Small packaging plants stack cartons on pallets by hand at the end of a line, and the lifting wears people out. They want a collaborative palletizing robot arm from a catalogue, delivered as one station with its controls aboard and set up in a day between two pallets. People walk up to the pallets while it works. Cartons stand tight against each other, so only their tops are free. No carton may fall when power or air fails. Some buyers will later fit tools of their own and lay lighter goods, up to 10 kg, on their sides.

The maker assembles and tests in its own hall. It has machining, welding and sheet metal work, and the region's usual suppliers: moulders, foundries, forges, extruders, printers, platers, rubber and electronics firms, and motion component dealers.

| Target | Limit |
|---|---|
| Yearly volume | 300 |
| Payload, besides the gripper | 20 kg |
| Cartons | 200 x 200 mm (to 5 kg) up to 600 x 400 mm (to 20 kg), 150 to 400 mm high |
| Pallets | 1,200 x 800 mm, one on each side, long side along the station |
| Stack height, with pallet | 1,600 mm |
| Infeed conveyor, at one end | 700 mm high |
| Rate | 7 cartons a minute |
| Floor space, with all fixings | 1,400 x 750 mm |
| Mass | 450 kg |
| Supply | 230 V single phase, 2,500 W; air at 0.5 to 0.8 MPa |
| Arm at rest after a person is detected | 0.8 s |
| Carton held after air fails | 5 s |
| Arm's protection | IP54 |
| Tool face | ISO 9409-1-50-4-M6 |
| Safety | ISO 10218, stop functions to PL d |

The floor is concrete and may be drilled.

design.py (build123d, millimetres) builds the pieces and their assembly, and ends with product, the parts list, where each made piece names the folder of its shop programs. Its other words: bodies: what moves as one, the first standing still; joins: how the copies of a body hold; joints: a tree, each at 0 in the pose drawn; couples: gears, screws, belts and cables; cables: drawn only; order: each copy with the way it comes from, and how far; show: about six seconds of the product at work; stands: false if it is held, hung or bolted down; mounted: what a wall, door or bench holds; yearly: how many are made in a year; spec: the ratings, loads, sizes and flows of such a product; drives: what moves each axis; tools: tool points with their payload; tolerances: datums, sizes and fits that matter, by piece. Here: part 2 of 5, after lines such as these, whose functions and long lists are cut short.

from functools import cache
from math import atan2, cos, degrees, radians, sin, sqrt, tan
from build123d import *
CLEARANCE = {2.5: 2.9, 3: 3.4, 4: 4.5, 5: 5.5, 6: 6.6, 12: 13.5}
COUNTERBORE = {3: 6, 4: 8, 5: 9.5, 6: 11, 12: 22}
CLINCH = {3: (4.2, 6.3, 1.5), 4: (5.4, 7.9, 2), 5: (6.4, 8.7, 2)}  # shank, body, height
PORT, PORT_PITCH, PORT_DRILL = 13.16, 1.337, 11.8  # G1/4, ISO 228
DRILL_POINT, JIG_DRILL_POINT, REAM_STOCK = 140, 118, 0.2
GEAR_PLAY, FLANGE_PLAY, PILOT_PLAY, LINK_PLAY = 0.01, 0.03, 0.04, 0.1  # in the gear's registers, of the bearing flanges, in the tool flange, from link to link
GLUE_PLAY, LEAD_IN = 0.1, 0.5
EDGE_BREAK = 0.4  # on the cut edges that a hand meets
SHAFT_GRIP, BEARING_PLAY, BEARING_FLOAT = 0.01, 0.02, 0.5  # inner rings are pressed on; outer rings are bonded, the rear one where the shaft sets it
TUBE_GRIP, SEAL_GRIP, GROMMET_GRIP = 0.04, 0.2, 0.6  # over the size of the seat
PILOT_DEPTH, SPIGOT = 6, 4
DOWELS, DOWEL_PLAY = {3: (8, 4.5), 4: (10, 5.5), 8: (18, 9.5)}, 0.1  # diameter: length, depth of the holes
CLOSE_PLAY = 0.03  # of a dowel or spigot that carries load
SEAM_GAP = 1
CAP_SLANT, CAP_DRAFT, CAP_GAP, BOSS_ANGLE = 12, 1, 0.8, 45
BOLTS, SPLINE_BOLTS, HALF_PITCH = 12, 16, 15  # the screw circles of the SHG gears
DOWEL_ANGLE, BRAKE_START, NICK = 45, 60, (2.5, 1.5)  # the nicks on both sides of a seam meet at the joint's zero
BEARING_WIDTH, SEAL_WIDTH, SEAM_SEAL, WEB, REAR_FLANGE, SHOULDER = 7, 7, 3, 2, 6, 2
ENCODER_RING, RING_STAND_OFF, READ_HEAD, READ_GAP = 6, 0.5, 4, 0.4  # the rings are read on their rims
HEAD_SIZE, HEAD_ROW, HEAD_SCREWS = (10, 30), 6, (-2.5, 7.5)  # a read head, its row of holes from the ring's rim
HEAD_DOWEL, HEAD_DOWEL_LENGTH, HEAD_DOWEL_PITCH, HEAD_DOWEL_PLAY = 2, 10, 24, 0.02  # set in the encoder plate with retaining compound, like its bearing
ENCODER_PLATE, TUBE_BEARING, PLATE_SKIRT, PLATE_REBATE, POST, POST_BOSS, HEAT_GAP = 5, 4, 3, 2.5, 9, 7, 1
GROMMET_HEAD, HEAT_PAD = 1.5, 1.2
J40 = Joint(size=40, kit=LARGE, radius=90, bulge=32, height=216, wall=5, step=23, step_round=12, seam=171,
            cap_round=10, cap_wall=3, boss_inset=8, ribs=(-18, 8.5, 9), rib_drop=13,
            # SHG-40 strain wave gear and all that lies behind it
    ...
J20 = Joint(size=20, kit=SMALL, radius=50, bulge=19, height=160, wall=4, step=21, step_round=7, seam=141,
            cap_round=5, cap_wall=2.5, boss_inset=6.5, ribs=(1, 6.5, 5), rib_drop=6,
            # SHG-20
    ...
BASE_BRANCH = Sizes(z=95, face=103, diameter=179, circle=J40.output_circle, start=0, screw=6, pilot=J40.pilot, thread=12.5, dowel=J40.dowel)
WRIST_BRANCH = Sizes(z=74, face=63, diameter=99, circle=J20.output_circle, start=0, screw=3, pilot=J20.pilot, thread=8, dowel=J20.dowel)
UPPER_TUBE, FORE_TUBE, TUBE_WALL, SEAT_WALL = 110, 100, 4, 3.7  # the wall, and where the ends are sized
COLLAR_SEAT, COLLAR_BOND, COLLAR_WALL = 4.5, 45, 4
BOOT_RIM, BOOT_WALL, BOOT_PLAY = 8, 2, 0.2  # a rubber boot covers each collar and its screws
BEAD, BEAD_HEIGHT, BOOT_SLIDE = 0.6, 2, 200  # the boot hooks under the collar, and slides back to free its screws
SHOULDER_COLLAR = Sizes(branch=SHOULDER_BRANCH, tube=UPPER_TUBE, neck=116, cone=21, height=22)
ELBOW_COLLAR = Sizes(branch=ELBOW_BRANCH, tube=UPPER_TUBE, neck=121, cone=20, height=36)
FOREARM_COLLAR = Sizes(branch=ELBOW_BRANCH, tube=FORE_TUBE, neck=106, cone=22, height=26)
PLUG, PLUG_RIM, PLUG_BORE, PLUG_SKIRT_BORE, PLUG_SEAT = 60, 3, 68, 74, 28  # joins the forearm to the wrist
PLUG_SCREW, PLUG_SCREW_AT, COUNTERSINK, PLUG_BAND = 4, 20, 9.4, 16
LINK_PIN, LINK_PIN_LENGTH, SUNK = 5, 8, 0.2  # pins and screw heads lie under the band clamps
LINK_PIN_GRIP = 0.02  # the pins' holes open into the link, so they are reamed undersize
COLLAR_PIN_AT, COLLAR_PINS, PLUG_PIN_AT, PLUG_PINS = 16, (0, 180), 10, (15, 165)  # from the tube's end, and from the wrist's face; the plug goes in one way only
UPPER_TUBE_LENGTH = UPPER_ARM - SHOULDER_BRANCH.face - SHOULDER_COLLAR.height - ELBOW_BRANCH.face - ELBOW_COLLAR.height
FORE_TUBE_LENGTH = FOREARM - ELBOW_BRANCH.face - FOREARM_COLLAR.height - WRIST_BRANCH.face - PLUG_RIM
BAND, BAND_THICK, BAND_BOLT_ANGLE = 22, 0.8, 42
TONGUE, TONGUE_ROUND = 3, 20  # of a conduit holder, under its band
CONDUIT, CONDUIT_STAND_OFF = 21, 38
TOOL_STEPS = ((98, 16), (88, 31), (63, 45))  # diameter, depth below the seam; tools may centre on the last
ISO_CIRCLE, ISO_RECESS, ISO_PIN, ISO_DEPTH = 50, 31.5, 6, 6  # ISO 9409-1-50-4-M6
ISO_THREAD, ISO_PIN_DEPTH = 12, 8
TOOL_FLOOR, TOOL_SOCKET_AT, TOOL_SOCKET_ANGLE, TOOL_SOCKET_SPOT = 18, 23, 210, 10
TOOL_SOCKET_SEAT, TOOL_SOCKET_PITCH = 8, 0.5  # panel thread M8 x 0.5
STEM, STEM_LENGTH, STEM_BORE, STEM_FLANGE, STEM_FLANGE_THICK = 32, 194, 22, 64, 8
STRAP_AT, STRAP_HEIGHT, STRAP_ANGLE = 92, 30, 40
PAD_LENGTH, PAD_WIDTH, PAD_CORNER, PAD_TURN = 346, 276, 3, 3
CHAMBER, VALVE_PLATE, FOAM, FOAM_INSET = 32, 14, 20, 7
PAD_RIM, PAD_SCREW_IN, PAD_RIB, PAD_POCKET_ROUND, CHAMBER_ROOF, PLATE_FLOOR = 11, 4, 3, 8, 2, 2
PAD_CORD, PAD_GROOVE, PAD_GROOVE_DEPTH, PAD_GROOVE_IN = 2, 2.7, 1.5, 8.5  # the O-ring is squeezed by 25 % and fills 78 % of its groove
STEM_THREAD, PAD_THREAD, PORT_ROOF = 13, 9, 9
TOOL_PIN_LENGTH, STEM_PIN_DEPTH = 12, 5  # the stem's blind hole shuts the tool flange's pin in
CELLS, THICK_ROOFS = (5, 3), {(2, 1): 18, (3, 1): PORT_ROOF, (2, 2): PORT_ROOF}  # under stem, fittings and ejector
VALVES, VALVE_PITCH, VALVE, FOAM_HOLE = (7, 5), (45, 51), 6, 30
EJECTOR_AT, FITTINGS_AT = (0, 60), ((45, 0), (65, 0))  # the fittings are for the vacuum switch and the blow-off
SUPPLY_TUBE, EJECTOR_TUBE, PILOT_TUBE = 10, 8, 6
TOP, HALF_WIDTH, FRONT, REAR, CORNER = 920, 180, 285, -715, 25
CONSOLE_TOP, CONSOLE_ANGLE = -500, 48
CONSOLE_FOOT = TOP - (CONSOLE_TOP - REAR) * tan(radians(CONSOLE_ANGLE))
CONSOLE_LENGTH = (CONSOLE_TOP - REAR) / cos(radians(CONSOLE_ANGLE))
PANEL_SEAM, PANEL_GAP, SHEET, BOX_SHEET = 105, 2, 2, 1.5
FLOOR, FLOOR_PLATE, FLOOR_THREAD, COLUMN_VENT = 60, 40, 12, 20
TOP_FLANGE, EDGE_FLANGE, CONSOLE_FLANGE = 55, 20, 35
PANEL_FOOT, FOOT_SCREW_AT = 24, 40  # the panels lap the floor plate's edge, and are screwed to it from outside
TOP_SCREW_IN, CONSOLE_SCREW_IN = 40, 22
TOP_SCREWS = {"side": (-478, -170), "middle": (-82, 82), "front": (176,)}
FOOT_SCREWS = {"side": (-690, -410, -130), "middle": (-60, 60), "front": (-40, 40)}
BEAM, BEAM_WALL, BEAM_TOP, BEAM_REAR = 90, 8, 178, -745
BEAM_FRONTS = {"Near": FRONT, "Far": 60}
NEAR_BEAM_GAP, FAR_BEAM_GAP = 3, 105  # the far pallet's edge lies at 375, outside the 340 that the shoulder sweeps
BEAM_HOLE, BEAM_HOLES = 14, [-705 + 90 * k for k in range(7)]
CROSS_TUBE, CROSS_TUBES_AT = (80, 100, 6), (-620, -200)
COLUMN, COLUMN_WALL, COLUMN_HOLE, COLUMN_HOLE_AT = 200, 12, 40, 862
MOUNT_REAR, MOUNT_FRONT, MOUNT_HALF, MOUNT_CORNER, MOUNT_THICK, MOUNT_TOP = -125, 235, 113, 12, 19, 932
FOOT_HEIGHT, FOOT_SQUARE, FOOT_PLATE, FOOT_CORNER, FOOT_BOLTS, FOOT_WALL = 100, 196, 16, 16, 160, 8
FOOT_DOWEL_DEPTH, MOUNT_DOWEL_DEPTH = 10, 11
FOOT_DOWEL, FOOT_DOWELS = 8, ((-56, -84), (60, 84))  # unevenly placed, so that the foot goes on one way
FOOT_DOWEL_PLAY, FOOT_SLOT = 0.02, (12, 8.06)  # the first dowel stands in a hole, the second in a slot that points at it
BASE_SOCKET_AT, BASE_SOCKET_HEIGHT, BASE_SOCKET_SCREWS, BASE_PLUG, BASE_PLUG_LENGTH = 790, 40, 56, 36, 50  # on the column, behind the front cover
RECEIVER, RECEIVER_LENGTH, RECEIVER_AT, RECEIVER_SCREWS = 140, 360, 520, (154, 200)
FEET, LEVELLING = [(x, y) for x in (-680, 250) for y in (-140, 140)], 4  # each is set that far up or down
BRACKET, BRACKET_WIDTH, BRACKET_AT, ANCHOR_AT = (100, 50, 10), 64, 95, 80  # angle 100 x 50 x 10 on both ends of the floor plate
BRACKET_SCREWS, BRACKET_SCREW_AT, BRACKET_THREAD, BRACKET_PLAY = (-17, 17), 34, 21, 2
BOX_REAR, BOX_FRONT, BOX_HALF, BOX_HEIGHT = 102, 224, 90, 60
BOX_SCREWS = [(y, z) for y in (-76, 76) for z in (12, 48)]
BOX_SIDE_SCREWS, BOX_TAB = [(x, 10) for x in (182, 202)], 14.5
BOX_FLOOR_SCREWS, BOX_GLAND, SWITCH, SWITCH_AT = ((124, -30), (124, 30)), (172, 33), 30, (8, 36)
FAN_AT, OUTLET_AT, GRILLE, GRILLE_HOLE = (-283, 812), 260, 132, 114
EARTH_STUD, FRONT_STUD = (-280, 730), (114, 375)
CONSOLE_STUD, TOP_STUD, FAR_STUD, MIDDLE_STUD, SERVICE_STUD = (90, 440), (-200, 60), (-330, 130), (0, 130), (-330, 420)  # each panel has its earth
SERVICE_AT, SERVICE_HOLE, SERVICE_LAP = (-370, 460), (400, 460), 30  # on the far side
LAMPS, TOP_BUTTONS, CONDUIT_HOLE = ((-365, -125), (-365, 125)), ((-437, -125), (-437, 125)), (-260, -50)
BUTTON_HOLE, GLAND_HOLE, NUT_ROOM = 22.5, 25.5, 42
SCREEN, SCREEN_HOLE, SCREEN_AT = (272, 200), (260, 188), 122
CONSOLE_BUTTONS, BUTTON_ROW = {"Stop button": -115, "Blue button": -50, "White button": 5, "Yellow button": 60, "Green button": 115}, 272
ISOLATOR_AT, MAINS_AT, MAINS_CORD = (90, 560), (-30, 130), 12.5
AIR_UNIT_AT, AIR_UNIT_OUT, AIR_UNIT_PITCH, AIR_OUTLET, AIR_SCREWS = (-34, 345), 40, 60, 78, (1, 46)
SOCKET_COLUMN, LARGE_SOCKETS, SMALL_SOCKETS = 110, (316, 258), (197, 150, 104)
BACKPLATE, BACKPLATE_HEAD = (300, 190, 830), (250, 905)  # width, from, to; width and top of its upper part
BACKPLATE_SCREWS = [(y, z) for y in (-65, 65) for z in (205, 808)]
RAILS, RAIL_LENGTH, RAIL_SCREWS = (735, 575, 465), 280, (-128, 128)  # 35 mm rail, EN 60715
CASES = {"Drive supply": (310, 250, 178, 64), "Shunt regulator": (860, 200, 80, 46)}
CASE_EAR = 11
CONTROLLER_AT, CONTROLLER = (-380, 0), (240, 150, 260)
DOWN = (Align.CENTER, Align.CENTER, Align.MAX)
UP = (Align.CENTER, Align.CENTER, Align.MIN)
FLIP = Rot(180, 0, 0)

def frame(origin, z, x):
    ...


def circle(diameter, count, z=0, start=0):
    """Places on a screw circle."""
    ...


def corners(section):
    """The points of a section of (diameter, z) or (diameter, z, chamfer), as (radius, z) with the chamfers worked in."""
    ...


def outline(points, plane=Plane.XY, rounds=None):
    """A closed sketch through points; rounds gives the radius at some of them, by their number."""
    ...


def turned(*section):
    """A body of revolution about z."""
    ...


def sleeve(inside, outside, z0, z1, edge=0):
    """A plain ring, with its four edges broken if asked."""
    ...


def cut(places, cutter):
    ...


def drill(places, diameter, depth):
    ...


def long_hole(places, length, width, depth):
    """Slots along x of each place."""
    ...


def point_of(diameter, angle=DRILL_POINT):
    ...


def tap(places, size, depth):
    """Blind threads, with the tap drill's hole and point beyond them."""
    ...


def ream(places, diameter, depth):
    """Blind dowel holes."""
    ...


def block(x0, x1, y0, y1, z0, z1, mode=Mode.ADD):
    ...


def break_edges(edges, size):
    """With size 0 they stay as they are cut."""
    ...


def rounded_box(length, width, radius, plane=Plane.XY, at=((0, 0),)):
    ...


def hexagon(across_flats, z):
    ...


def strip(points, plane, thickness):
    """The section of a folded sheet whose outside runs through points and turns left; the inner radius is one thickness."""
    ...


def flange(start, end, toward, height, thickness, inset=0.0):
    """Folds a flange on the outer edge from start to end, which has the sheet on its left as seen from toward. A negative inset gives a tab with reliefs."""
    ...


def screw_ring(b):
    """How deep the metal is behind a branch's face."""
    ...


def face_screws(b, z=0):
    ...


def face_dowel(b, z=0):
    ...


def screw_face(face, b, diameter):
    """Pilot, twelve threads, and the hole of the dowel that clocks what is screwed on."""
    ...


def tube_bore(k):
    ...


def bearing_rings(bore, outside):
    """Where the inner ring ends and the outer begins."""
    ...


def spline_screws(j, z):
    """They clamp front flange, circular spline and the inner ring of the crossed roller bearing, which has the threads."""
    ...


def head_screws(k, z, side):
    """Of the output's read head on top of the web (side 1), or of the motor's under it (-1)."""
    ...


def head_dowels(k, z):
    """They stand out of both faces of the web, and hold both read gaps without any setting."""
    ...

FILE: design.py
def circular_spline(j):
    with BuildPart() as part:
        low, d = j.z_front - j.spline_height, j.spline - GEAR_PLAY
        add(turned((j.cup + 0.2, low), (d, low), (d, j.z_front, LEAD_IN), (j.cup + 0.2, j.z_front)))
        drill(spline_screws(j, j.z_front), CLEARANCE[j.screw], j.spline_height)
    return part.part


WAVE_HUB = 9


def wave_generator(j):
    with BuildPart() as part:
        low, rim, cam = j.z_wave - WAVE_HUB, j.shaft_flange_diameter + 1.5, j.cup - 1.8
        add(turned((j.wave_bore, low), (cam, low, LEAD_IN), (cam, j.z_front - 1), (rim, j.z_front - 1), (rim, j.z_wave), (j.wave_bore, j.z_wave, LEAD_IN)))
        drill(circle(j.wave_circle, 4, j.z_wave), CLEARANCE[j.wave_screw], WAVE_HUB)
    return part.part


def stator(j):
    bore, coil, low, high = j.air_gap + 1, j.rear_pilot - 2, j.z_stack - j.winding, j.z_stack_top + j.winding
    d = j.stator - GLUE_PLAY / 2
    return turned((bore, j.z_stack), (bore + 1, j.z_stack), (bore + 1, low, 1), (coil, low, 1), (coil, j.z_stack), (d, j.z_stack, LEAD_IN), (d, j.z_stack_top, LEAD_IN),
                  (coil, j.z_stack_top), (coil, high, 1), (bore + 1, high, 1), (bore + 1, j.z_stack_top), (bore, j.z_stack_top))


def rotor(j):
    bore, low = j.front_bearing[1], j.z_bearing + BEARING_WIDTH
    return turned((bore, low, 0.3), (bore + 3, low), (bore + 3, j.z_stack), (j.air_gap - 1, j.z_stack), (j.air_gap - 1, j.z_stack_top), (bore, j.z_stack_top))


def brake_slot(j):
    """From and to: the room of the friction disc between armature and end plate."""
    return j.z_brake + j.brake_height - 8, j.z_brake + j.brake_height - 3


def brake_body(j):
    (low, high), top, bore, room = brake_slot(j), j.z_brake + j.brake_height, j.kit.brake_seat + 3, j.brake_circle - j.small_screw - 3
    with BuildPart() as part:
        add(turned((bore, j.z_brake), (j.brake, j.z_brake, LEAD_IN), (j.brake, top, LEAD_IN), (bore, top), (bore, high), (room, high), (room, low), (bore, low)))
        drill(circle(j.brake_circle, 3, top, BRAKE_START), CLEARANCE[j.small_screw], j.brake_height)
    return part.part


def brake_disc(j):
    low, high = brake_slot(j)
    with BuildPart() as part:
        add(sleeve(0, j.brake_circle - j.small_screw - 5, low + 0.1, high - 0.1))
        extrude(hexagon(j.kit.hub, low), high - low, mode=Mode.SUBTRACT)
    return part.part


SET_SCREW, SET_SCREW_AT = 6, 2  # length, and distance from the ring's face that looks away from its read head


def set_screw_at(diameter, z):
    """On a shaft or ring, pointing outward through the open side of the encoder plate."""
    return frame((0, diameter / 2, z), (0, 1, 0), (0, 0, 1))


def encoder_ring(k, bore, screw_at, collar_=0):
    """The output's ring has a collar that stands on the inner ring of the tube's bearing."""
    with BuildPart() as part:
        add(sleeve(bore, k.ring, 0, ENCODER_RING, 0.3))
        if collar_:
            add(sleeve(bore, bearing_rings(*k.tube_bearing[1:])[0], -collar_, 0.3))
        drill([set_screw_at(k.ring, screw_at)], 2.5, (k.ring - bore) / 2 + 1)
    return part.part


def motor_encoder_ring(k):
    return encoder_ring(k, k.ring_seat, SET_SCREW_AT)


def output_encoder_ring(k):
    return encoder_ring(k, k.tube + BEARING_PLAY, ENCODER_RING - SET_SCREW_AT, ENCODER_PLATE - TUBE_BEARING + RING_STAND_OFF)


def read_head(k, side):
    """With a hole for one dowel and a slot for the other."""
    hole, slot = head_dowels(k, READ_HEAD)
    with BuildPart() as part:
        extrude(rounded_box(*HEAD_SIZE, 2, at=[((k.ring + HEAD_SIZE[0]) / 2 + READ_GAP, 0)]), READ_HEAD)
        drill(head_screws(k, READ_HEAD, side), CLEARANCE[2.5], READ_HEAD)
        drill([hole], HEAD_DOWEL + CLOSE_PLAY, READ_HEAD)
        long_hole([slot * Rot(0, 0, 90)], HEAD_DOWEL + 1, HEAD_DOWEL + CLOSE_PLAY, READ_HEAD)
    return part.part


def bearing_inner(bearing, width=BEARING_WIDTH):
    _, bore, outside = bearing
    d = bearing_rings(bore, outside)[0]
    return turned((bore, 0, 0.3), (d, 0), (d, width), (bore, width, 0.3))


def bearing_outer(bearing, width=BEARING_WIDTH):
    """With its balls and shields, which stand back from the faces."""
    _, bore, outside = bearing
    inner, outer = bearing_rings(bore, outside)
    return turned((inner + 0.06, 0.5), (outer, 0.5), (outer, 0), (outside, 0, 0.3), (outside, width, 0.3), (outer, width), (outer, width - 0.5), (inner + 0.06, width - 0.5))


def shaft_seal(j):
    lip, outside = j.shaft_seal[0], j.shaft_seal[1] + SEAL_GRIP
    return turned((lip, 1.5), (lip + 2, 0.5), (lip + 3, 5), (outside - 3, 5), (outside - 3, 0), (outside, 0), (outside, SEAL_WIDTH, LEAD_IN), (lip + 1, SEAL_WIDTH), (lip, 2.5))


def thin_seal(lip, seat, width):
    outside = seat + SEAL_GRIP
    return turned((lip, 0.6), (lip + 1, 0), (lip + 2, width - 1), (outside - 2, width - 1), (outside - 2, 0), (outside, 0), (outside, width, 0.3), (lip + 1, width), (lip, 1.4))


def tube_seal(k):
    """Keeps the gear's grease out of the gap between motor shaft and cable tube."""
    return thin_seal(k.tube, *k.tube_seal)


def seam_ring(j):
    """Sits in the housing's mouth; its lip runs on the output flange."""
    return thin_seal(*j.seam_seal, SEAM_SEAL)


def heat_pad(k):
    with BuildPart() as part:
        Box(*k.heat_pad[:2], HEAT_PAD)
    return part.part


def grommet(k):
    bore = tube_bore(k)
    return turned((bore - 2, -6), (bore + GROMMET_GRIP, -6, 0.6), (bore + GROMMET_GRIP, 0), (k.tube, 0), (k.tube, GROMMET_HEAD, 0.5), (bore - 2, GROMMET_HEAD, 0.8))


def o_ring(bore, cord):
    with BuildPart() as part:
        Torus((bore + cord) / 2, cord / 2)
    return part.part


PILLAR_STUD, PILLAR_THREAD = 6, 7


def pillar(length):
    with BuildPart() as part:
        extrude(hexagon(5.5, 0), length)
        Cylinder(1.5, PILLAR_STUD, align=DOWN)
        drill([Pos(0, 0, length)], 3, PILLAR_THREAD)
    return part.part


# ================================================================ foot, tubes and collars
FOOT_RING, GATE_CUT = screw_ring(BASE_BRANCH), 1.5  # the side with the gate is milled
FOOT_LEDGE = 10  # inside the barrel the flange is cored down to this, so that the gate feeds the barrel's root


def foot_bolts(z):
    return [Pos(x * FOOT_BOLTS / 2, y * FOOT_BOLTS / 2, z) for x in (-1, 1) for y in (-1, 1)]


def foot_skin(stock=0):
    """The flange's faces are cut; the barrel has draft up from it."""
    top, lean = FOOT_HEIGHT + stock, 2 * tan(radians(1))
    with BuildPart() as skin:
        extrude(rounded_box(FOOT_SQUARE, FOOT_SQUARE, FOOT_CORNER), FOOT_PLATE, taper=1.5)
        add(turned((0, 0), (2 * J40.radius + 9, 0), (2 * J40.radius + 9, FOOT_PLATE), (2 * J40.radius - 1 + lean * (FOOT_HEIGHT - FOOT_PLATE - 4), FOOT_PLATE + 4),
                   (2 * J40.radius - 1 - lean * stock, top), (0, top)))
    return skin.part


def foot_room(past=0):
    wide, mouth = 2 * (J40.radius - FOOT_WALL), J40.pilot - 5
    section = [(0, -past), (mouth, -past), (mouth, FOOT_LEDGE), (wide, FOOT_LEDGE + 10), (wide, FOOT_HEIGHT - FOOT_RING - 10), (mouth, FOOT_HEIGHT - FOOT_RING), (mouth, FOOT_HEIGHT + past), (0, FOOT_HEIGHT + past)]
    with BuildPart() as room:
        revolve(outline(corners(section), Plane.XZ, {3: FOOT_WALL, 4: FOOT_WALL}), Axis.Z)
    return room.part


def foot_dowels():
    """Under the foot, each with x along the line through both."""
    (x0, y0), (x1, y1) = FOOT_DOWELS
    return [Pos(*at) * Rot(0, 0, degrees(atan2(y1 - y0, x1 - x0))) * FLIP for at in FOOT_DOWELS]


def make_foot():
    hole, slot = foot_dowels()
    with BuildPart() as part:
        add(foot_skin())
        add(foot_room(), mode=Mode.SUBTRACT)
        screw_face(Pos(0, 0, FOOT_HEIGHT), BASE_BRANCH, BASE_BRANCH.diameter)
        block(FOOT_SQUARE / 2 - GATE_CUT, FOOT_SQUARE, -FOOT_SQUARE, FOOT_SQUARE, 0, FOOT_PLATE, Mode.SUBTRACT)
        drill(foot_bolts(FOOT_PLATE), CLEARANCE[12], FOOT_PLATE)
        drill(foot_bolts(FOOT_PLATE), COUNTERBORE[12], 1)
        ream([hole], FOOT_DOWEL + FOOT_DOWEL_PLAY, FOOT_DOWEL_DEPTH)
        long_hole([slot], *FOOT_SLOT, FOOT_DOWEL_DEPTH)
    return part.part


def under_boot(c, play=0):
    """Where collar and boot meet, from the flange's edge to the tube."""
    edge, rise = c.branch.diameter - 2 * BOOT_WALL, (c.cone - BOOT_RIM) / (c.branch.diameter - c.neck)
    rim = BOOT_RIM - BOOT_WALL / 2
    return [(edge, rim), (c.neck - 2 * BOOT_WALL, rim + rise * (edge - c.neck + 2 * BOOT_WALL)), (c.tube + play, c.cone - BOOT_WALL / 4), (c.tube + play, c.height)]


def boot_bore(c):
    edge = c.branch.diameter - 2 * BOOT_WALL
    return [(edge + BOOT_PLAY, 0), (edge - 2 * BEAD, BEAD_HEIGHT), (edge + BOOT_PLAY, BEAD_HEIGHT), *under_boot(c, BOOT_PLAY)]


def boot(c):
    b, lean = c.branch, 2 * tan(radians(CAP_DRAFT))
    return turned((b.diameter, 0), (b.diameter - lean * BOOT_RIM, BOOT_RIM), (c.neck, c.cone), (c.neck - lean * (c.height - c.cone), c.height), *boot_bore(c)[::-1])


def make_shoulder_boot():
    return boot(SHOULDER_COLLAR)


def make_elbow_boot():
    return boot(ELBOW_COLLAR)


def make_forearm_boot():
    return boot(FOREARM_COLLAR)


def collar_section(c):
    b, plug = c.branch, c.tube - 2 * SEAT_WALL - 2 * GLUE_PLAY
    pilot, bore, top = b.pilot - LINK_PLAY, c.tube - 2 * TUBE_WALL - 2 * COLLAR_WALL, c.height + COLLAR_BOND
    edge = b.diameter - 2 * BOOT_WALL
    rebate = edge - 2 * BEAD - BOOT_PLAY
    return [(bore, 8), (pilot - 8, -SPIGOT), (pilot, -SPIGOT, LEAD_IN), (pilot, 0), (rebate, 0, LEAD_IN), (rebate, BEAD_HEIGHT), (edge, BEAD_HEIGHT), *under_boot(c),
            (plug, c.height), (plug, top, 1), (bore, top, 1)]


def dowel_hole(b):
    """Takes the dowel of the branch that the piece stands on."""
    ream([at * FLIP for at in face_dowel(b)], b.dowel + DOWEL_PLAY, DOWELS[b.dowel][1])


def round_tube(diameter, angles, z):
    """Places on a tube's skin, pointing outward."""
    return [Rot(0, 0, turn) * Pos(diameter / 2, 0, z) * Rot(0, 90, 0) for turn in angles]


def collar_pins(c):
    return round_tube(c.tube, COLLAR_PINS, c.height + COLLAR_PIN_AT)


def collar(c):
    with BuildPart() as part:
        add(turned(*collar_section(c)))
        dowel_hole(c.branch)
        seats = face_screws(c.branch, COLLAR_SEAT)
        drill(seats, CLEARANCE[c.branch.screw], COLLAR_SEAT)
        drill([at * FLIP for at in seats], COUNTERBORE[c.branch.screw], c.cone)
        drill(collar_pins(c), LINK_PIN - LINK_PIN_GRIP, TUBE_WALL + COLLAR_WALL + 1)
    return part.part


def make_shoulder_collar():
    return collar(SHOULDER_COLLAR)


def make_elbow_collar():
    return collar(ELBOW_COLLAR)


def make_forearm_collar():
    return collar(FOREARM_COLLAR)


def plug_screws(face=0):
    """Round the forearm's end, between the screws of the wrist's face."""
    return round_tube(FORE_TUBE, range(HALF_PITCH, 360, 2 * HALF_PITCH), face + PLUG_SCREW_AT)


def plug_pins(face=0):
    return round_tube(FORE_TUBE, PLUG_PINS, face + PLUG_PIN_AT)


PLUG_SPIGOT = FORE_TUBE - 2 * SEAT_WALL - CLOSE_PLAY


def wrist_plug_section():
    pilot = WRIST_BRANCH.pilot - LINK_PLAY
    return [(PLUG_BORE, -SPIGOT, LEAD_IN), (pilot, -SPIGOT, LEAD_IN), (pilot, 0), (FORE_TUBE + 2, 0, LEAD_IN), (FORE_TUBE + 2, PLUG_RIM, LEAD_IN), (PLUG_SPIGOT, PLUG_RIM), (PLUG_SPIGOT, PLUG, 1),
            (PLUG_SKIRT_BORE, PLUG, LEAD_IN), (PLUG_SKIRT_BORE, PLUG_RIM + 3), (PLUG_BORE, PLUG_RIM)]


def make_wrist_plug():
    """The one end of a link that comes apart. Its long, close spigot takes the bending and two pins take the twist; twelve screws draw the tube's wall down on it."""
    wall = (FORE_TUBE - PLUG_SKIRT_BORE) / 2 + 1
    with BuildPart() as part:
        add(turned(*wrist_plug_section()))
        drill(face_screws(WRIST_BRANCH, PLUG), CLEARANCE[3], PLUG)
        drill(face_screws(WRIST_BRANCH, PLUG), COUNTERBORE[3], PLUG - PLUG_SEAT)
        dowel_hole(WRIST_BRANCH)
        drill(plug_screws(), PLUG_SCREW, wall)
        drill(plug_pins(), LINK_PIN - LINK_PIN_GRIP, wall)
    return part.part


def tube_seats(diameter, length, first):
    """The sized ends of a tube as (bore, from, to): the first for a spigot of that length, the other for a collar."""
    return [(diameter - 2 * SEAT_WALL, *span) for span in ((0, first + 1), (length - COLLAR_BOND - 1, length))]


UPPER_SEATS, FORE_SEATS = tube_seats(UPPER_TUBE, UPPER_TUBE_LENGTH, COLLAR_BOND), tube_seats(FORE_TUBE, FORE_TUBE_LENGTH, PLUG - PLUG_RIM)


def arm_tube(diameter, seats):
    (seat, start, first), (_, second, end) = seats
    bore = diameter - 2 * TUBE_WALL
    return turned((seat, start), (diameter, start), (diameter, end), (seat, end), (seat, second), (bore, second), (bore, first), (seat, first))


UPPER_PINS = [at for z in (COLLAR_PIN_AT, UPPER_TUBE_LENGTH - COLLAR_PIN_AT) for at in round_tube(UPPER_TUBE, COLLAR_PINS, z)]
FORE_PINS = plug_pins(-PLUG_RIM) + round_tube(FORE_TUBE, COLLAR_PINS, FORE_TUBE_LENGTH - COLLAR_PIN_AT)


def make_upper_arm_tube():
    with BuildPart() as part:
        add(arm_tube(UPPER_TUBE, UPPER_SEATS))
        drill(UPPER_PINS, LINK_PIN - LINK_PIN_GRIP, TUBE_WALL)
    return part.part


def make_forearm_tube():
    """z from its wrist end."""
    hole = CLEARANCE[PLUG_SCREW]
    with BuildPart() as part:
        add(arm_tube(FORE_TUBE, FORE_SEATS))
        drill(FORE_PINS, LINK_PIN - LINK_PIN_GRIP, TUBE_WALL)
        cut(plug_screws(-PLUG_RIM), turned((0, 1), (COUNTERSINK + 2, 1), (hole, (hole - COUNTERSINK) / 2), (hole, -TUBE_WALL), (0, -TUBE_WALL)))
    return part.part


def band_line(tube, more):
    """Round the tube, and over the tongue of the conduit's holder toward +x."""
    reach = tube / 2 + TONGUE - TONGUE_ROUND
    along = (tube / 2 - TONGUE_ROUND) / reach
    across, large, small = sqrt(1 - along ** 2), tube / 2 + more, TONGUE_ROUND + more
    (a, b), (c, e) = [[(x + r * along, side * r * across) for side in (-1, 1)] for x, r in ((0, large), (reach, small))]
    with BuildSketch(Plane.XY.offset(-BAND / 2)) as sketch:
        with BuildLine():
            ThreePointArc(b, (-large, 0), a)
            Line(a, c)
            ThreePointArc(c, (reach + small, 0), e)
            Line(e, b)
        make_face()
    return sketch.sketch


def band_clamp(tube):
    r = tube / 2
    with BuildPart() as part:
        extrude(band_line(tube, BAND_THICK), BAND)
        with Locations(Rot(0, 0, BAND_BOLT_ANGLE) * Pos(r + 6.3, 0, 0)):
            with Locations((0, -9, 0), (0, 9, 0)):
                Cylinder(5.5, BAND)
            block(-6, 0, -12, -6, -BAND / 2, BAND / 2)
            block(-6, 0, 6, 12, -BAND / 2, BAND / 2)
            with Locations(Rot(-90, 0, 0)):
                add(turned((0, -20), (6, -20), (6, 15), (10, 15), (10, 21, 1), (0, 21)))
        extrude(band_line(tube, 0), BAND, mode=Mode.SUBTRACT)
    return part.part


def conduit_holder(tube):
    r = tube / 2
    with BuildPart() as part:
        block(r - 2, r + 14, -14, 14, -BAND / 2 - 2, BAND / 2 + 2)
        extrude(band_line(tube, BAND_THICK) - band_line(tube, 0), BAND, mode=Mode.SUBTRACT)
        block(r + 14, r + CONDUIT_STAND_OFF - 8, -9, 9, -8, 8)
        with Locations((r + CONDUIT_STAND_OFF, 0, 0)):
            Cylinder(CONDUIT / 2 + 4.5, 16)
            block(CONDUIT / 2, CONDUIT / 2 + 8, -5, 5, -8, 8)
        drill([Pos(r + CONDUIT_STAND_OFF, 0, BAND)], CONDUIT + 0.6, 2 * BAND)
        drill([Pos(0, 0, BAND)], tube, 2 * BAND)
    return part.part


# ================================================================ tool flange, stem and gripper
TOOL_FACE = -SEAM_GAP - TOOL_STEPS[-1][1]


def tool_flange_section():
    """In the frame of the last joint."""
    (d1, z1), (d2, z2), (d3, _) = [(d, -SEAM_GAP - z) for d, z in TOOL_STEPS]
    top, floor = -SEAM_GAP, TOOL_FACE + TOOL_FLOOR
    return [(0, TOOL_FACE + ISO_DEPTH), (ISO_RECESS, TOOL_FACE + ISO_DEPTH), (ISO_RECESS, TOOL_FACE, LEAD_IN), (d3, TOOL_FACE, 1), (d3, z2), (d2, z2, 1), (d2, z1), (d1, z1, 1), (d1, top, LEAD_IN),
            (J20.pilot, top, LEAD_IN), (J20.pilot, top - PILOT_DEPTH), (J20.pilot - 4, top - PILOT_DEPTH), (J20.pilot - 4, floor), (0, floor)]


TOOL_SOCKET = Rot(0, 0, TOOL_SOCKET_ANGLE) * frame((TOOL_STEPS[1][0] / 2 - 1, 0, -TOOL_SOCKET_AT), (1, 0, 0), (0, 0, 1))


def iso_screws(z):
    return circle(ISO_CIRCLE, 4, z, 45)


def make_tool_flange():
    with BuildPart() as part:
        add(turned(*tool_flange_section()))
        screw_face(Pos(0, 0, -SEAM_GAP), WRIST_BRANCH, TOOL_STEPS[0][0])
        tap([at * FLIP for at in iso_screws(TOOL_FACE)], 6, ISO_THREAD)
        ream([Pos(ISO_CIRCLE / 2, 0, TOOL_FACE) * FLIP], ISO_PIN, ISO_PIN_DEPTH)
        drill([TOOL_SOCKET * FLIP], TOOL_SOCKET_SPOT, 2)
        drill([TOOL_SOCKET], TOOL_SOCKET_SEAT, 10)
    return part.part


def stem_section():
    """z from the gripper up."""
    t, top, plug = STEM_FLANGE_THICK, STEM_LENGTH, ISO_RECESS - PILOT_PLAY
    return [(STEM_BORE, 0, LEAD_IN), (STEM_FLANGE, 0, LEAD_IN), (STEM_FLANGE, t), (STEM + 3, t), (STEM, t + 1.5), (STEM, top - t - 1.5), (STEM + 3, top - t), (STEM_FLANGE, top - t), (STEM_FLANGE, top, LEAD_IN),
            (plug, top), (plug, top + SPIGOT, LEAD_IN), (STEM_BORE, top + SPIGOT, LEAD_IN)]


def make_stem():
    with BuildPart() as part:
        add(turned(*stem_section()))
        for top in (STEM_FLANGE_THICK, STEM_LENGTH):
            drill(iso_screws(top), CLEARANCE[6], STEM_FLANGE_THICK)
        ream([Pos(ISO_CIRCLE / 2, 0, STEM_LENGTH)], ISO_PIN + DOWEL_PLAY, STEM_PIN_DEPTH)
    return part.part


def grid(counts, pitches):
    return [((i - (counts[0] - 1) / 2) * pitches[0], (k - (counts[1] - 1) / 2) * pitches[1]) for i in range(counts[0]) for k in range(counts[1])]


PAD_ROOM = (PAD_LENGTH - 2 * PAD_RIM, PAD_WIDTH - 2 * PAD_RIM)
CELL = tuple((room + PAD_RIB) / count - PAD_RIB for room, count in zip(PAD_ROOM, CELLS))
CHANNEL = VALVE_PITCH[1] - PAD_RIB
PAD_SCREWS = grid((5, 2), ((PAD_LENGTH - 50) / 4, PAD_WIDTH - 2 * PAD_SCREW_IN)) + grid((2, 2), (PAD_LENGTH - 2 * PAD_SCREW_IN, 90))


def cells():
    """The chamber's pockets: middle and roof."""
    middles = grid(CELLS, (CELL[0] + PAD_RIB, CELL[1] + PAD_RIB))
    return [(at, THICK_ROOFS.get(divmod(n, CELLS[1]), CHAMBER_ROOF)) for n, at in enumerate(middles)]


def make_gripper_chamber():
    """z = 0 on its top. Its ribs bear on those of the valve plate, whose channels join all cells into one room."""
    with BuildPart() as part:
        extrude(rounded_box(PAD_LENGTH, PAD_WIDTH, PAD_CORNER), -CHAMBER)
        chamfer(part.edges().filter_by(Axis.Z, reverse=True), EDGE_BREAK)
        bottom = Plane.XY.offset(-CHAMBER)
        for at, roof in cells():
            extrude(rounded_box(*CELL, PAD_POCKET_ROUND, bottom, [at]), CHAMBER - roof, mode=Mode.SUBTRACT)
        tap([Pos(*at, -CHAMBER) * FLIP for at in PAD_SCREWS], 3, PAD_THREAD)
        tap(iso_screws(0), 6, STEM_THREAD)
        drill([Pos(*at) for at in (EJECTOR_AT, *FITTINGS_AT)], PORT, CHAMBER)
    return part.part


def groove_line(more=0):
    """Length, width and corner of the middle of the O-ring's groove, or of a line that much outside it."""
    inset = PAD_GROOVE_IN - more
    return PAD_LENGTH - 2 * inset, PAD_WIDTH - 2 * inset, PAD_POCKET_ROUND + PAD_RIM - inset


def make_chamber_gasket():
    """An O-ring, as it lies in its groove."""
    path = rounded_box(*groove_line()).wire()
    with BuildPart() as part:
        with BuildSketch(Plane(path @ 0, z_dir=path % 0)):
            Circle(PAD_CORD / 2)
        sweep(path=path)
    return part.part


PAD_SCREW_SEAT = 5


def make_valve_plate():
    """z = 0 on its underside. The gasket lies in a groove inside the screws, so that these clamp metal."""
    with BuildPart() as part:
        extrude(rounded_box(PAD_LENGTH, PAD_WIDTH, PAD_CORNER), VALVE_PLATE)
        chamfer(part.edges().filter_by(Axis.Z, reverse=True), EDGE_BREAK)
        outer, inner = (rounded_box(*groove_line(side * PAD_GROOVE / 2), Plane.XY.offset(VALVE_PLATE)) for side in (1, -1))
        extrude(outer - inner, -PAD_GROOVE_DEPTH, mode=Mode.SUBTRACT)
        extrude(rounded_box(PAD_ROOM[0], CHANNEL, PAD_POCKET_ROUND, Plane.XY.offset(PLATE_FLOOR), grid((1, VALVES[1]), VALVE_PITCH)), VALVE_PLATE, mode=Mode.SUBTRACT)
        drill([Pos(*at, PLATE_FLOOR) for at in grid(VALVES, VALVE_PITCH)], VALVE, PLATE_FLOOR)
        screws = [Pos(*at) * FLIP for at in PAD_SCREWS]
        drill(screws, CLEARANCE[3], VALVE_PLATE)
        drill(screws, COUNTERBORE[3], PAD_SCREW_SEAT)
    return part.part


def make_foam_suction_pad():
    with BuildPart() as part:
        extrude(rounded_box(PAD_LENGTH - 2 * FOAM_INSET, PAD_WIDTH - 2 * FOAM_INSET, PAD_CORNER), FOAM)
        drill([Pos(*at, FOAM) for at in grid(VALVES, VALVE_PITCH)], FOAM_HOLE, FOAM)
    return part.part


def make_check_valve():
    """Its slit shank hooks under the plate."""
    shank, tip = VALVE - 0.1, -PLATE_FLOOR - 2.5
    with BuildPart() as part:
        add(turned((4, tip), (shank - 0.4, tip), (VALVE + 0.8, -PLATE_FLOOR), (shank, -PLATE_FLOOR), (shank, 0), (12, 0), (12, 8, 0.5), (3, 8), (3, 6), (7, 5), (7, 1.5), (4, 1)))
        block(-0.6, 0.6, -VALVE, VALVE, tip, -0.5, Mode.SUBTRACT)
    return part.part


EJECTOR_HEIGHT, FITTING_HEIGHT = 68, 34

def make_ejector():
    with BuildPart() as part:
        add(turned((0, -9), (PORT, -9), (PORT, 0), (28, 0), (28, EJECTOR_HEIGHT - 8, 2), (14, EJECTOR_HEIGHT - 8), (14, EJECTOR_HEIGHT), (0, EJECTOR_HEIGHT)))
        drill([Pos(0, 0, EJECTOR_HEIGHT)], EJECTOR_TUBE, EJECTOR_HEIGHT + 9)
        drill([at * Rot(0, 90, 0) for at in circle(28, 4, 16)], 5, 14)
    return part.part


def make_push_in_fitting():
    with BuildPart() as part:
        add(turned((0, -9), (PORT, -9), (PORT, 0), (14, 0), (14, FITTING_HEIGHT - 4), (11, FITTING_HEIGHT - 4), (11, FITTING_HEIGHT - 2), (15, FITTING_HEIGHT - 2), (15, FITTING_HEIGHT), (0, FITTING_HEIGHT)))
        extrude(hexagon(16, 0), 8)
        drill([Pos(0, 0, FITTING_HEIGHT)], PILOT_TUBE, 16)
        drill([Pos(0, 0, FITTING_HEIGHT)], PILOT_TUBE - 2, FITTING_HEIGHT + 9)
    return part.part


STRAP_REACH, STRAP = STEM, 1.5


def make_conduit_sleeve():
    return turned((CONDUIT, -22), (STEM, -22, 3), (STEM, 18, 3), (CONDUIT, 18))


def make_conduit_strap():
    """Round the stem and the conduit's end sleeve, which lies toward +x."""
    with BuildPart() as part:
        with BuildSketch(Plane.XY.offset(-STRAP_HEIGHT / 2)):
            with Locations((STRAP_REACH / 2, 0)):
                SlotCenterToCenter(STRAP_REACH, STEM + 2 * STRAP)
                SlotCenterToCenter(STRAP_REACH, STEM, mode=Mode.SUBTRACT)
        extrude(amount=STRAP_HEIGHT)
    return part.part


def make_tool_socket():
    return turned((0, -7), (TOOL_SOCKET_SEAT, -7, 0.3), (TOOL_SOCKET_SEAT, 0), (9.6, 0), (9.6, 3), (8, 3), (8, 8), (6, 8), (6, 3), (0, 3))


# ================================================================ the welded frame
def plan(rear, inset=0):
    """The cabinet seen from above."""
    w, front, corner = HALF_WIDTH - inset, FRONT - inset, CORNER + inset
    return [(rear, -w), (front - corner, -w), (front, corner - w), (front, w - corner), (front - corner, w), (rear, w)]


def on_front(y, z):
    return frame((FRONT, y, z), (1, 0, 0), (0, 1, 0))


def on_side(side, x, z):
    return frame((x, side * HALF_WIDTH, z), (0, side, 0), (-side, 0, 0))


def foot_screws(panel, side=0):
    """Where a panel is screwed to the floor plate's edge."""
    return [on_side(side, at, FOOT_SCREW_AT) if side else on_front(at, FOOT_SCREW_AT) for at in FOOT_SCREWS[panel]]


def edge_threads():
    """The same places, on the floor plate."""
    screws = foot_screws("front") + [at for panel in ("side", "middle") for side in (-1, 1) for at in foot_screws(panel, side)]
    return [Pos(0, 0, FLOOR_PLATE - FLOOR) * at * Pos(0, 0, -SHEET) for at in screws]


def brackets(end):
    """On the floor under the floor plate's front edge (end 1) or rear edge (-1), with x outward."""
    return [Pos((FRONT if end > 0 else REAR) - end * SHEET, side * BRACKET_AT) * Rot(0, 0, 90 - 90 * end) for side in (-1, 1)]


def bracket_screws(x):
    return [frame((x, y, BRACKET_SCREW_AT), (1, 0, 0), (0, 0, 1)) for y in BRACKET_SCREWS]


def bracket_threads():
    """On the floor plate."""
    return [Pos(0, 0, FLOOR_PLATE - FLOOR) * at * screw for end in (-1, 1) for at in brackets(end) for screw in bracket_screws(0)]


def bracket_notches(end):
    """Room in a panel for the brackets, at any setting of the feet."""
    with Locations(*brackets(end)):
        Box(4 * SHEET, BRACKET_WIDTH + 2 * BRACKET_PLAY, BRACKET[1] + LEVELLING + BRACKET_PLAY, align=UP, mode=Mode.SUBTRACT)


def controller_screws():
    return [(CONTROLLER_AT[0] + x, CONTROLLER_AT[1] + y) for x, y in grid((2, 2), (CONTROLLER[0] - 40, CONTROLLER[1] + 2 * CASE_EAR))]


def make_floor_plate(edge=EDGE_BREAK):
    with BuildPart() as part:
        extrude(outline(plan(REAR + SHEET, SHEET)), FLOOR_PLATE)
        break_edges(part.edges().filter_by(Axis.Z, reverse=True), edge)
        drill([Pos(*at, FLOOR_PLATE) for at in FEET], 16, FLOOR_PLATE)
        tap([Pos(*at, FLOOR_PLATE) for at in controller_screws()] + edge_threads(), 6, FLOOR_THREAD)
        tap(bracket_threads(), 12, BRACKET_THREAD)
        drill([Pos(0, 0, FLOOR_PLATE)], COLUMN_VENT, FLOOR_PLATE)
    return part.part


TUBE_CORNER = 3  # inside


def box_tube(width, height, wall, length, plane, edge=0):
    with BuildPart() as body:
        extrude(rounded_box(width, height, wall + TUBE_CORNER, plane), length)
        extrude(rounded_box(width - 2 * wall, height - 2 * wall, TUBE_CORNER, plane), length, mode=Mode.SUBTRACT)
        break_edges(body.edges().filter_by(plane), edge)
    return body.part


COLUMN_HEIGHT = MOUNT_TOP - MOUNT_THICK - FLOOR
CROSS_LENGTH, CROSS_MIDDLE = 2 * HALF_WIDTH + NEAR_BEAM_GAP + FAR_BEAM_GAP, (FAR_BEAM_GAP - NEAR_BEAM_GAP) / 2


def on_column(y, z):
    """On the column's rear face."""
    return frame((-COLUMN / 2, y, z), (-1, 0, 0), (0, -1, 0))


def before_column(y, z):
    """On the column's front face."""
    return frame((COLUMN / 2, y, z), (1, 0, 0), (0, 1, 0))


def receiver_screws():
    return [before_column(y, RECEIVER_AT + z) for y, z in grid((2, 2), RECEIVER_SCREWS)]


def base_socket_screws():
    return [before_column(0, BASE_SOCKET_AT) * at for at in circle(BASE_SOCKET_SCREWS, 2, 0, 90)]


def column_threads():
    """By size, on the column as it stands."""
    return {6: [on_column(*at) for at in BACKPLATE_SCREWS] + receiver_screws(), 4: base_socket_screws()}


def make_column():
    with BuildPart() as part:
        add(box_tube(COLUMN, COLUMN, COLUMN_WALL, COLUMN_HEIGHT, Plane.XY))
        for size, threads in column_threads().items():
            drill([Pos(0, 0, -FLOOR) * at for at in threads], size, COLUMN_WALL)
        drill([before_column(0, COLUMN_HOLE_AT - FLOOR)], COLUMN_HOLE, COLUMN_WALL)
    return part.part


def make_cross_tube(edge=EDGE_BREAK):
    return box_tube(*CROSS_TUBE, CROSS_LENGTH, Plane.XZ.offset(-CROSS_LENGTH / 2), edge)


def guide_beam(front, edge):
    with BuildPart() as part:
        add(box_tube(BEAM, BEAM, BEAM_WALL, front - BEAM_REAR, Plane.YZ.offset(BEAM_REAR), edge))
        with Locations(*[(x, 0, BEAM / 2) for x in BEAM_HOLES]):
            CounterSinkHole(BEAM_HOLE / 2, BEAM_HOLE / 2 + EDGE_BREAK, BEAM_WALL, 90)
    return part.part


def make_near_guide_beam(edge=EDGE_BREAK):
    return guide_beam(BEAM_FRONTS["Near"], edge)


def make_far_guide_beam(edge=EDGE_BREAK):
    return guide_beam(BEAM_FRONTS["Far"], edge)


def make_beam_plug():  # the fins that grip the tube are drawn as they sit, as one wall
    with BuildPart() as part:
        extrude(rounded_box(BEAM, BEAM, BEAM_WALL + TUBE_CORNER), 3)
        extrude(rounded_box(BEAM - 2 * BEAM_WALL, BEAM - 2 * BEAM_WALL, TUBE_CORNER), -16)
        extrude(rounded_box(BEAM - 2 * BEAM_WALL - 5, BEAM - 2 * BEAM_WALL - 5, 1), -16, mode=Mode.SUBTRACT)
    return part.part


def make_mounting_plate():
    """z = 0 on its faced top."""
    core, floor = FOOT_DOWEL - REAM_STOCK, -MOUNT_DOWEL_DEPTH
    with BuildPart() as part:
        extrude(rounded_box(MOUNT_FRONT - MOUNT_REAR, 2 * MOUNT_HALF, MOUNT_CORNER, at=[((MOUNT_FRONT + MOUNT_REAR) / 2, 0)]), -MOUNT_THICK)
        chamfer(part.edges().group_by(Axis.Z)[-1], EDGE_BREAK)
        drill([Pos()], COLUMN_HOLE, MOUNT_THICK)
        drill(foot_bolts(0), 12, MOUNT_THICK)
        cut([Pos(*at) for at in FOOT_DOWELS], turned((0, 0), (FOOT_DOWEL + 2 * LEAD_IN, 0), (FOOT_DOWEL, -LEAD_IN), (FOOT_DOWEL, floor), (core, floor), (0, floor - point_of(core, JIG_DRILL_POINT))))
        drill([Pos(*at) for at in BOX_FLOOR_SCREWS], 4, MOUNT_THICK)
    return part.part


def make_levelling_foot():  # turned by its hexagon, from the side
    with BuildPart() as part:
        add(turned((0, 0), (70, 0), (70, 4), (40, 6), (16, 6), (16, 85, 1.5), (0, 85)))
        extrude(hexagon(24, 6), 8)
    return part.part


def make_anchor_bracket():
    """Once the station is level it is let down in its slots, anchored to the floor with an M12, and tightened."""
    leg, height, wall = BRACKET
    with BuildPart() as part:
        extrude(outline([(0, 0), (leg, 0), (leg, wall), (wall, wall), (wall, height), (0, height)], Plane.XZ), BRACKET_WIDTH / 2, both=True)
        long_hole(bracket_screws(wall), CLEARANCE[12] + 2 * LEVELLING, CLEARANCE[12], wall)
        drill([Pos(ANCHOR_AT, 0, wall)], CLEARANCE[12], wall)
    return part.part


def frame_grommet(thickness):
    bore, wall = COLUMN_HOLE - 8, -thickness
    return turned((bore, wall - 3, 1), (COLUMN_HOLE - 1, wall - 3), (COLUMN_HOLE + 1.4, wall), (COLUMN_HOLE, wall), (COLUMN_HOLE, 0), (COLUMN_HOLE + 6, 0), (COLUMN_HOLE + 6, 2), (bore, 2, 1))


# ================================================================ panels
INNER_TOP = TOP - SHEET
SLOPE = Vector(-cos(radians(CONSOLE_ANGLE)), 0, -sin(radians(CONSOLE_ANGLE)))
SLOPE_NORMAL = Vector(-sin(radians(CONSOLE_ANGLE)), 0, cos(radians(CONSOLE_ANGLE)))


def on_console(y, down):
    return frame(Vector(CONSOLE_TOP, y, TOP) + SLOPE * down, SLOPE_NORMAL, (0, -1, 0))


def on_rear(y, z):
    return frame((REAR, y, z), (-1, 0, 0), (0, -1, 0))


def console_screws(side):
    y = side * (HALF_WIDTH - CONSOLE_SCREW_IN)
    return [on_console(y, 40), on_console(y, CONSOLE_LENGTH - 40), on_rear(y, CONSOLE_FOOT - 60), on_rear(y, FLOOR + 60)]


def top_screws(panel, side):
    return [Pos(x, side * (HALF_WIDTH - TOP_SCREW_IN), TOP) for x in TOP_SCREWS[panel]]


def service_screws():
    return [on_side(1, SERVICE_AT[0] + x, SERVICE_AT[1] + z) for x, z in grid((2, 3), (SERVICE_HOLE[0] + SERVICE_LAP, SERVICE_HOLE[1] / 2 - 10))]


STUDS = {"Near side panel": on_side(-1, *EARTH_STUD), "Far side panel": on_side(1, *FAR_STUD), "Middle panel": on_side(-1, *MIDDLE_STUD),
         "Front cover": on_front(*FRONT_STUD), "Top cover": Pos(*TOP_STUD, TOP), "Console": on_rear(*CONSOLE_STUD),
         "Service cover": on_side(1, *SERVICE_STUD) * Pos(0, 0, SHEET)}
STUD, STUD_LENGTH = 6, 20


def under(places, depth=SHEET):
    return [at * Pos(0, 0, -depth) for at in places]


def window(at, width, height, depth, radius=2):
    extrude(rounded_box(width, height, radius, Plane(at)), -depth, mode=Mode.SUBTRACT)


def flanged_side(points, heights, side):
    """A side panel through points (x, z), anticlockwise as seen from the near side. Each edge but the first has a flange; the upright ones stand on the floor plate."""
    spots = [Vector(x, side * HALF_WIDTH, z) for x, z in points]
    with BuildPart() as body:
        extrude(outline(points, Plane.XZ.offset(-side * HALF_WIDTH)), SHEET, dir=(0, -side, 0))
        for a, b, height in zip(spots[1:], spots[2:] + spots[:1], heights):
            flange(*((a, b) if side > 0 else (b, a)), (0, -side, 0), height, SHEET, 2 * SHEET + 1)
        for x, _ in points[:2]:
            block(x - 2 * SHEET, x + 2 * SHEET, -HALF_WIDTH, HALF_WIDTH, 0, FLOOR, Mode.SUBTRACT)
    return body.part


def cross_notch(x):
    """Room for a cross tube."""
    block(x - CROSS_TUBE[0] / 2 - 8, x + CROSS_TUBE[0] / 2 + 8, -HALF_WIDTH, HALF_WIDTH, 0, FLOOR + CROSS_TUBE[1] + 8, Mode.SUBTRACT)


def skirt_edges(body):
    """Both sides of a side panel's lower edge, of its ends below the flanges, and of the notches in it."""
    low = body.edges().filter_by(Plane.XZ).filter_by_position(Axis.Z, 0, BEAM_TOP)
    return [edge for edge in low if edge.length > EDGE_FLANGE]


def side_panel(side, edge):
    lean = SHEET * tan(radians(CONSOLE_ANGLE / 2)), SHEET * tan(radians(45 - CONSOLE_ANGLE / 2))
    front = -PANEL_SEAM - PANEL_GAP / 2
    points = [(REAR + SHEET, PANEL_FOOT), (front, PANEL_FOOT), (front, INNER_TOP), (CONSOLE_TOP + lean[0], INNER_TOP), (REAR + SHEET, CONSOLE_FOOT - lean[1])]
    with BuildPart() as part:
        add(flanged_side(points, (EDGE_FLANGE, TOP_FLANGE, CONSOLE_FLANGE, CONSOLE_FLANGE), side))
        for x in CROSS_TUBES_AT:
            cross_notch(x)
        break_edges(skirt_edges(part), edge)
        drill(under([Pos(x, y, TOP) for x, y in LAMPS + TOP_BUTTONS if y * side > 0]), NUT_ROOM, SHEET)
        drill(under(top_screws("side", side) + console_screws(side)), CLINCH[5][0], SHEET)
        drill(foot_screws("side", side), CLEARANCE[6], SHEET)
        if side < 0:
            window(on_side(side, *FAN_AT), GRILLE_HOLE, GRILLE_HOLE, SHEET)
            drill([STUDS["Near side panel"]], STUD, SHEET)
        else:
            window(on_side(side, *SERVICE_AT), *SERVICE_HOLE, SHEET, 10)
            drill(service_screws(), CLINCH[5][0], SHEET)
            drill([STUDS["Far side panel"]], STUD, SHEET)
    return part.part


def make_near_side_panel(edge=EDGE_BREAK):
    return side_panel(-1, edge)


def make_far_side_panel(edge=EDGE_BREAK):
    return side_panel(1, edge)


def make_middle_panel(edge=EDGE_BREAK):
    half = PANEL_SEAM - PANEL_GAP / 2
    with BuildPart() as part:
        add(flanged_side([(-half, PANEL_FOOT), (half, PANEL_FOOT), (half, INNER_TOP), (-half, INNER_TOP)], (EDGE_FLANGE, TOP_FLANGE, EDGE_FLANGE), -1))
        break_edges(skirt_edges(part), edge)
        drill(under(top_screws("middle", -1)), CLINCH[5][0], SHEET)
        drill(foot_screws("middle", -1), CLEARANCE[6], SHEET)
        drill([STUDS["Middle panel"]], STUD, SHEET)
    return part.part


LARGE_SOCKET, SMALL_SOCKET = 20, 12  # panel threads M20 x 1 and M12 x 1


def sockets(heights):
    return [on_front(side * SOCKET_COLUMN, z) for side in (-1, 1) for z in heights]


AIR_BRACKET_AT = AIR_UNIT_AT[1] + 36


def make_front_cover(edge=EDGE_BREAK):
    """With its four screws out it slides forward from under the top cover, and lays open the front feet, the sockets' backs and the arm's plug."""
    back = PANEL_SEAM + PANEL_GAP / 2
    with BuildPart() as part:
        extrude(strip(plan(back), Plane.XY.offset(PANEL_FOOT), SHEET), INNER_TOP - PANEL_FOOT)
        x0, x1 = TOP_SCREWS["front"][0] - 55, TOP_SCREWS["front"][0] + 15
        flange((x0, -HALF_WIDTH, INNER_TOP), (x1, -HALF_WIDTH, INNER_TOP), (0, 1, 0), TOP_FLANGE, SHEET, -SHEET)
        flange((x1, HALF_WIDTH, INNER_TOP), (x0, HALF_WIDTH, INNER_TOP), (0, -1, 0), TOP_FLANGE, SHEET, -SHEET)
        break_edges([each for axis in (Axis.X, Axis.Z) for each in part.edges().group_by(axis)[0] if abs(each.length - SHEET) > 0.01], edge)
        drill(under(top_screws("front", -1) + top_screws("front", 1)), CLINCH[5][0], SHEET)
        drill(foot_screws("front"), CLEARANCE[6], SHEET)
        bracket_notches(1)
        drill(sockets(LARGE_SOCKETS) + [on_front(AIR_OUTLET, AIR_UNIT_AT[1])], LARGE_SOCKET + 0.4, SHEET)
        drill(sockets(SMALL_SOCKETS), SMALL_SOCKET + 0.4, SHEET)
        drill([on_front(y, AIR_BRACKET_AT) for y in AIR_SCREWS], CLINCH[5][0], SHEET)
        drill([STUDS["Front cover"]], STUD, SHEET)
    return part.part


def make_top_cover(edge=EDGE_BREAK):
    with BuildPart() as part:
        extrude(outline(plan(CONSOLE_TOP + 0.5), Plane.XY.offset(INNER_TOP)), SHEET)
        break_edges(part.edges().filter_by(Axis.Z, reverse=True), edge)
        window(Pos((MOUNT_FRONT + MOUNT_REAR) / 2, 0, TOP), MOUNT_FRONT - MOUNT_REAR + 6, 2 * MOUNT_HALF + 6, SHEET, MOUNT_CORNER + 3)
        drill([at for panel in TOP_SCREWS for side in (-1, 1) for at in top_screws(panel, side)], CLEARANCE[6], SHEET)
        drill([Pos(*at, TOP) for at in LAMPS + TOP_BUTTONS], BUTTON_HOLE, SHEET)
        drill([Pos(*CONDUIT_HOLE, TOP)], GLAND_HOLE, SHEET)
        drill([STUDS["Top cover"]], STUD, SHEET)
    return part.part


TOP_SEAL, TOP_SEAL_GRIP = 3, 1.4  # its inner edge presses on the plate's


def make_top_seal():  # stuck under the top cover, round the mounting plate
    middle, length, width = [((MOUNT_FRONT + MOUNT_REAR) / 2, 0)], MOUNT_FRONT - MOUNT_REAR, 2 * MOUNT_HALF
    with BuildPart() as part:
        extrude(rounded_box(length + 20, width + 20, MOUNT_CORNER + 10, at=middle), TOP_SEAL)
        extrude(rounded_box(length - 2 * TOP_SEAL_GRIP, width - 2 * TOP_SEAL_GRIP, MOUNT_CORNER - TOP_SEAL_GRIP, at=middle), TOP_SEAL, mode=Mode.SUBTRACT)
    return part.part


def make_console(edge=EDGE_BREAK):
    start = Vector(CONSOLE_TOP, 0, TOP) + SLOPE * 1.3
    with BuildPart() as part:
        extrude(strip([(start.X, start.Z), (REAR, CONSOLE_FOOT), (REAR, PANEL_FOOT)], Plane.XZ, SHEET), HALF_WIDTH, both=True)
        folds = part.faces().filter_by(GeomType.CYLINDER).edges().filter_by(Axis.Y)
        break_edges([each for each in part.edges() - folds if abs(each.length - SHEET) > 0.01], edge)
        drill(console_screws(-1) + console_screws(1), CLEARANCE[6], SHEET)
        window(on_console(0, SCREEN_AT), *SCREEN_HOLE, SHEET)
        drill([on_console(y, BUTTON_ROW) for y in CONSOLE_BUTTONS.values()] + [on_rear(*ISOLATOR_AT)], BUTTON_HOLE, SHEET)
        drill([on_rear(*MAINS_AT)], GLAND_HOLE, SHEET)
        drill([STUDS["Console"]], STUD, SHEET)
        window(on_rear(0, OUTLET_AT), GRILLE_HOLE, GRILLE_HOLE, SHEET)
        bracket_notches(-1)
    return part.part


def make_service_cover(edge=EDGE_BREAK):
    with BuildPart() as part:
        extrude(rounded_box(SERVICE_HOLE[0] + 2 * SERVICE_LAP, SERVICE_HOLE[1] + 2 * SERVICE_LAP, 10), SHEET)
        break_edges(part.edges().filter_by(Axis.Z, reverse=True), edge)
        own = on_side(1, *SERVICE_AT).inverse()
        drill([own * at * Pos(0, 0, SHEET) for at in service_screws()], CLEARANCE[6], SHEET)
        drill([own * STUDS["Service cover"]], STUD, SHEET)
    return part.part


def on_backplate(y, z):
    return on_column(y, z) * Pos(0, 0, BACKPLATE_THICK)


def case_screws(name):
    z, width, height, _ = CASES[name]
    return [on_backplate(y, z + dz) for y, dz in grid((2, 2), (width + 2 * CASE_EAR, height - 30))]


BACKPLATE_THICK = 4


def rail_screws():
    return [on_backplate(y, z) for z in RAILS for y in RAIL_SCREWS]


def make_backplate():
    width, low, high = BACKPLATE
    with BuildPart() as part:
        for across, top in ((width, high), BACKPLATE_HEAD):
            extrude(rounded_box(across, top - low, 6, Plane(on_column(0, (low + top) / 2))), BACKPLATE_THICK)
        drill([on_backplate(*at) for at in BACKPLATE_SCREWS], CLEARANCE[6], BACKPLATE_THICK)
        drill(rail_screws() + [at for name in CASES for at in case_screws(name)], 4, BACKPLATE_THICK)
    return part.part


# ================================================================ valve box, z = 0 on the mounting plate
LID_FOOT, TRAY_PLAY = 3, 0.2


def on_box(y, z, front=True):
    return frame((BOX_FRONT, y, z), (1, 0, 0), (0, 1, 0)) if front else frame((BOX_REAR, y, z), (-1, 0, 0), (0, -1, 0))


def box_glands():
    return [frame((BOX_GLAND[0], side * BOX_HALF, BOX_GLAND[1]), (0, side, 0), (-1, 0, 0)) for side in (-1, 1)]


def box_side_screws(side):
    return [frame((x, side * BOX_HALF, z), (0, side, 0), (1, 0, 0)) for x, z in BOX_SIDE_SCREWS]


def make_valve_box_tray():
    x0, x1, top, half = BOX_REAR + BOX_SHEET + TRAY_PLAY, BOX_FRONT - BOX_SHEET, BOX_HEIGHT - 4, BOX_HALF - BOX_SHEET
    first, last = BOX_SIDE_SCREWS[0][0] - 7, BOX_SIDE_SCREWS[-1][0] + 7
    with BuildPart() as part:
        extrude(strip([(x0, 24), (x0, 0), (x1, 0), (x1, top)], Plane.XZ, BOX_SHEET), BOX_HALF - 5, both=True)
        flange((first, -half, 0), (last, -half, 0), (0, 0, 1), BOX_TAB, BOX_SHEET, -BOX_SHEET)
        flange((last, half, 0), (first, half, 0), (0, 0, 1), BOX_TAB, BOX_SHEET, -BOX_SHEET)
        drill(under([on_box(*at) for at in BOX_SCREWS] + box_side_screws(-1) + box_side_screws(1), BOX_SHEET), CLINCH[3][0], BOX_SHEET)
        drill([Pos(*at, BOX_SHEET) for at in BOX_FLOOR_SCREWS], CLEARANCE[4], BOX_SHEET)
        window(on_box(*SWITCH_AT) * Pos(0, 10, -BOX_SHEET), SWITCH + 6, SWITCH + 24, BOX_SHEET)  # open at the top, so that the lid lifts off with its switch
    return part.part
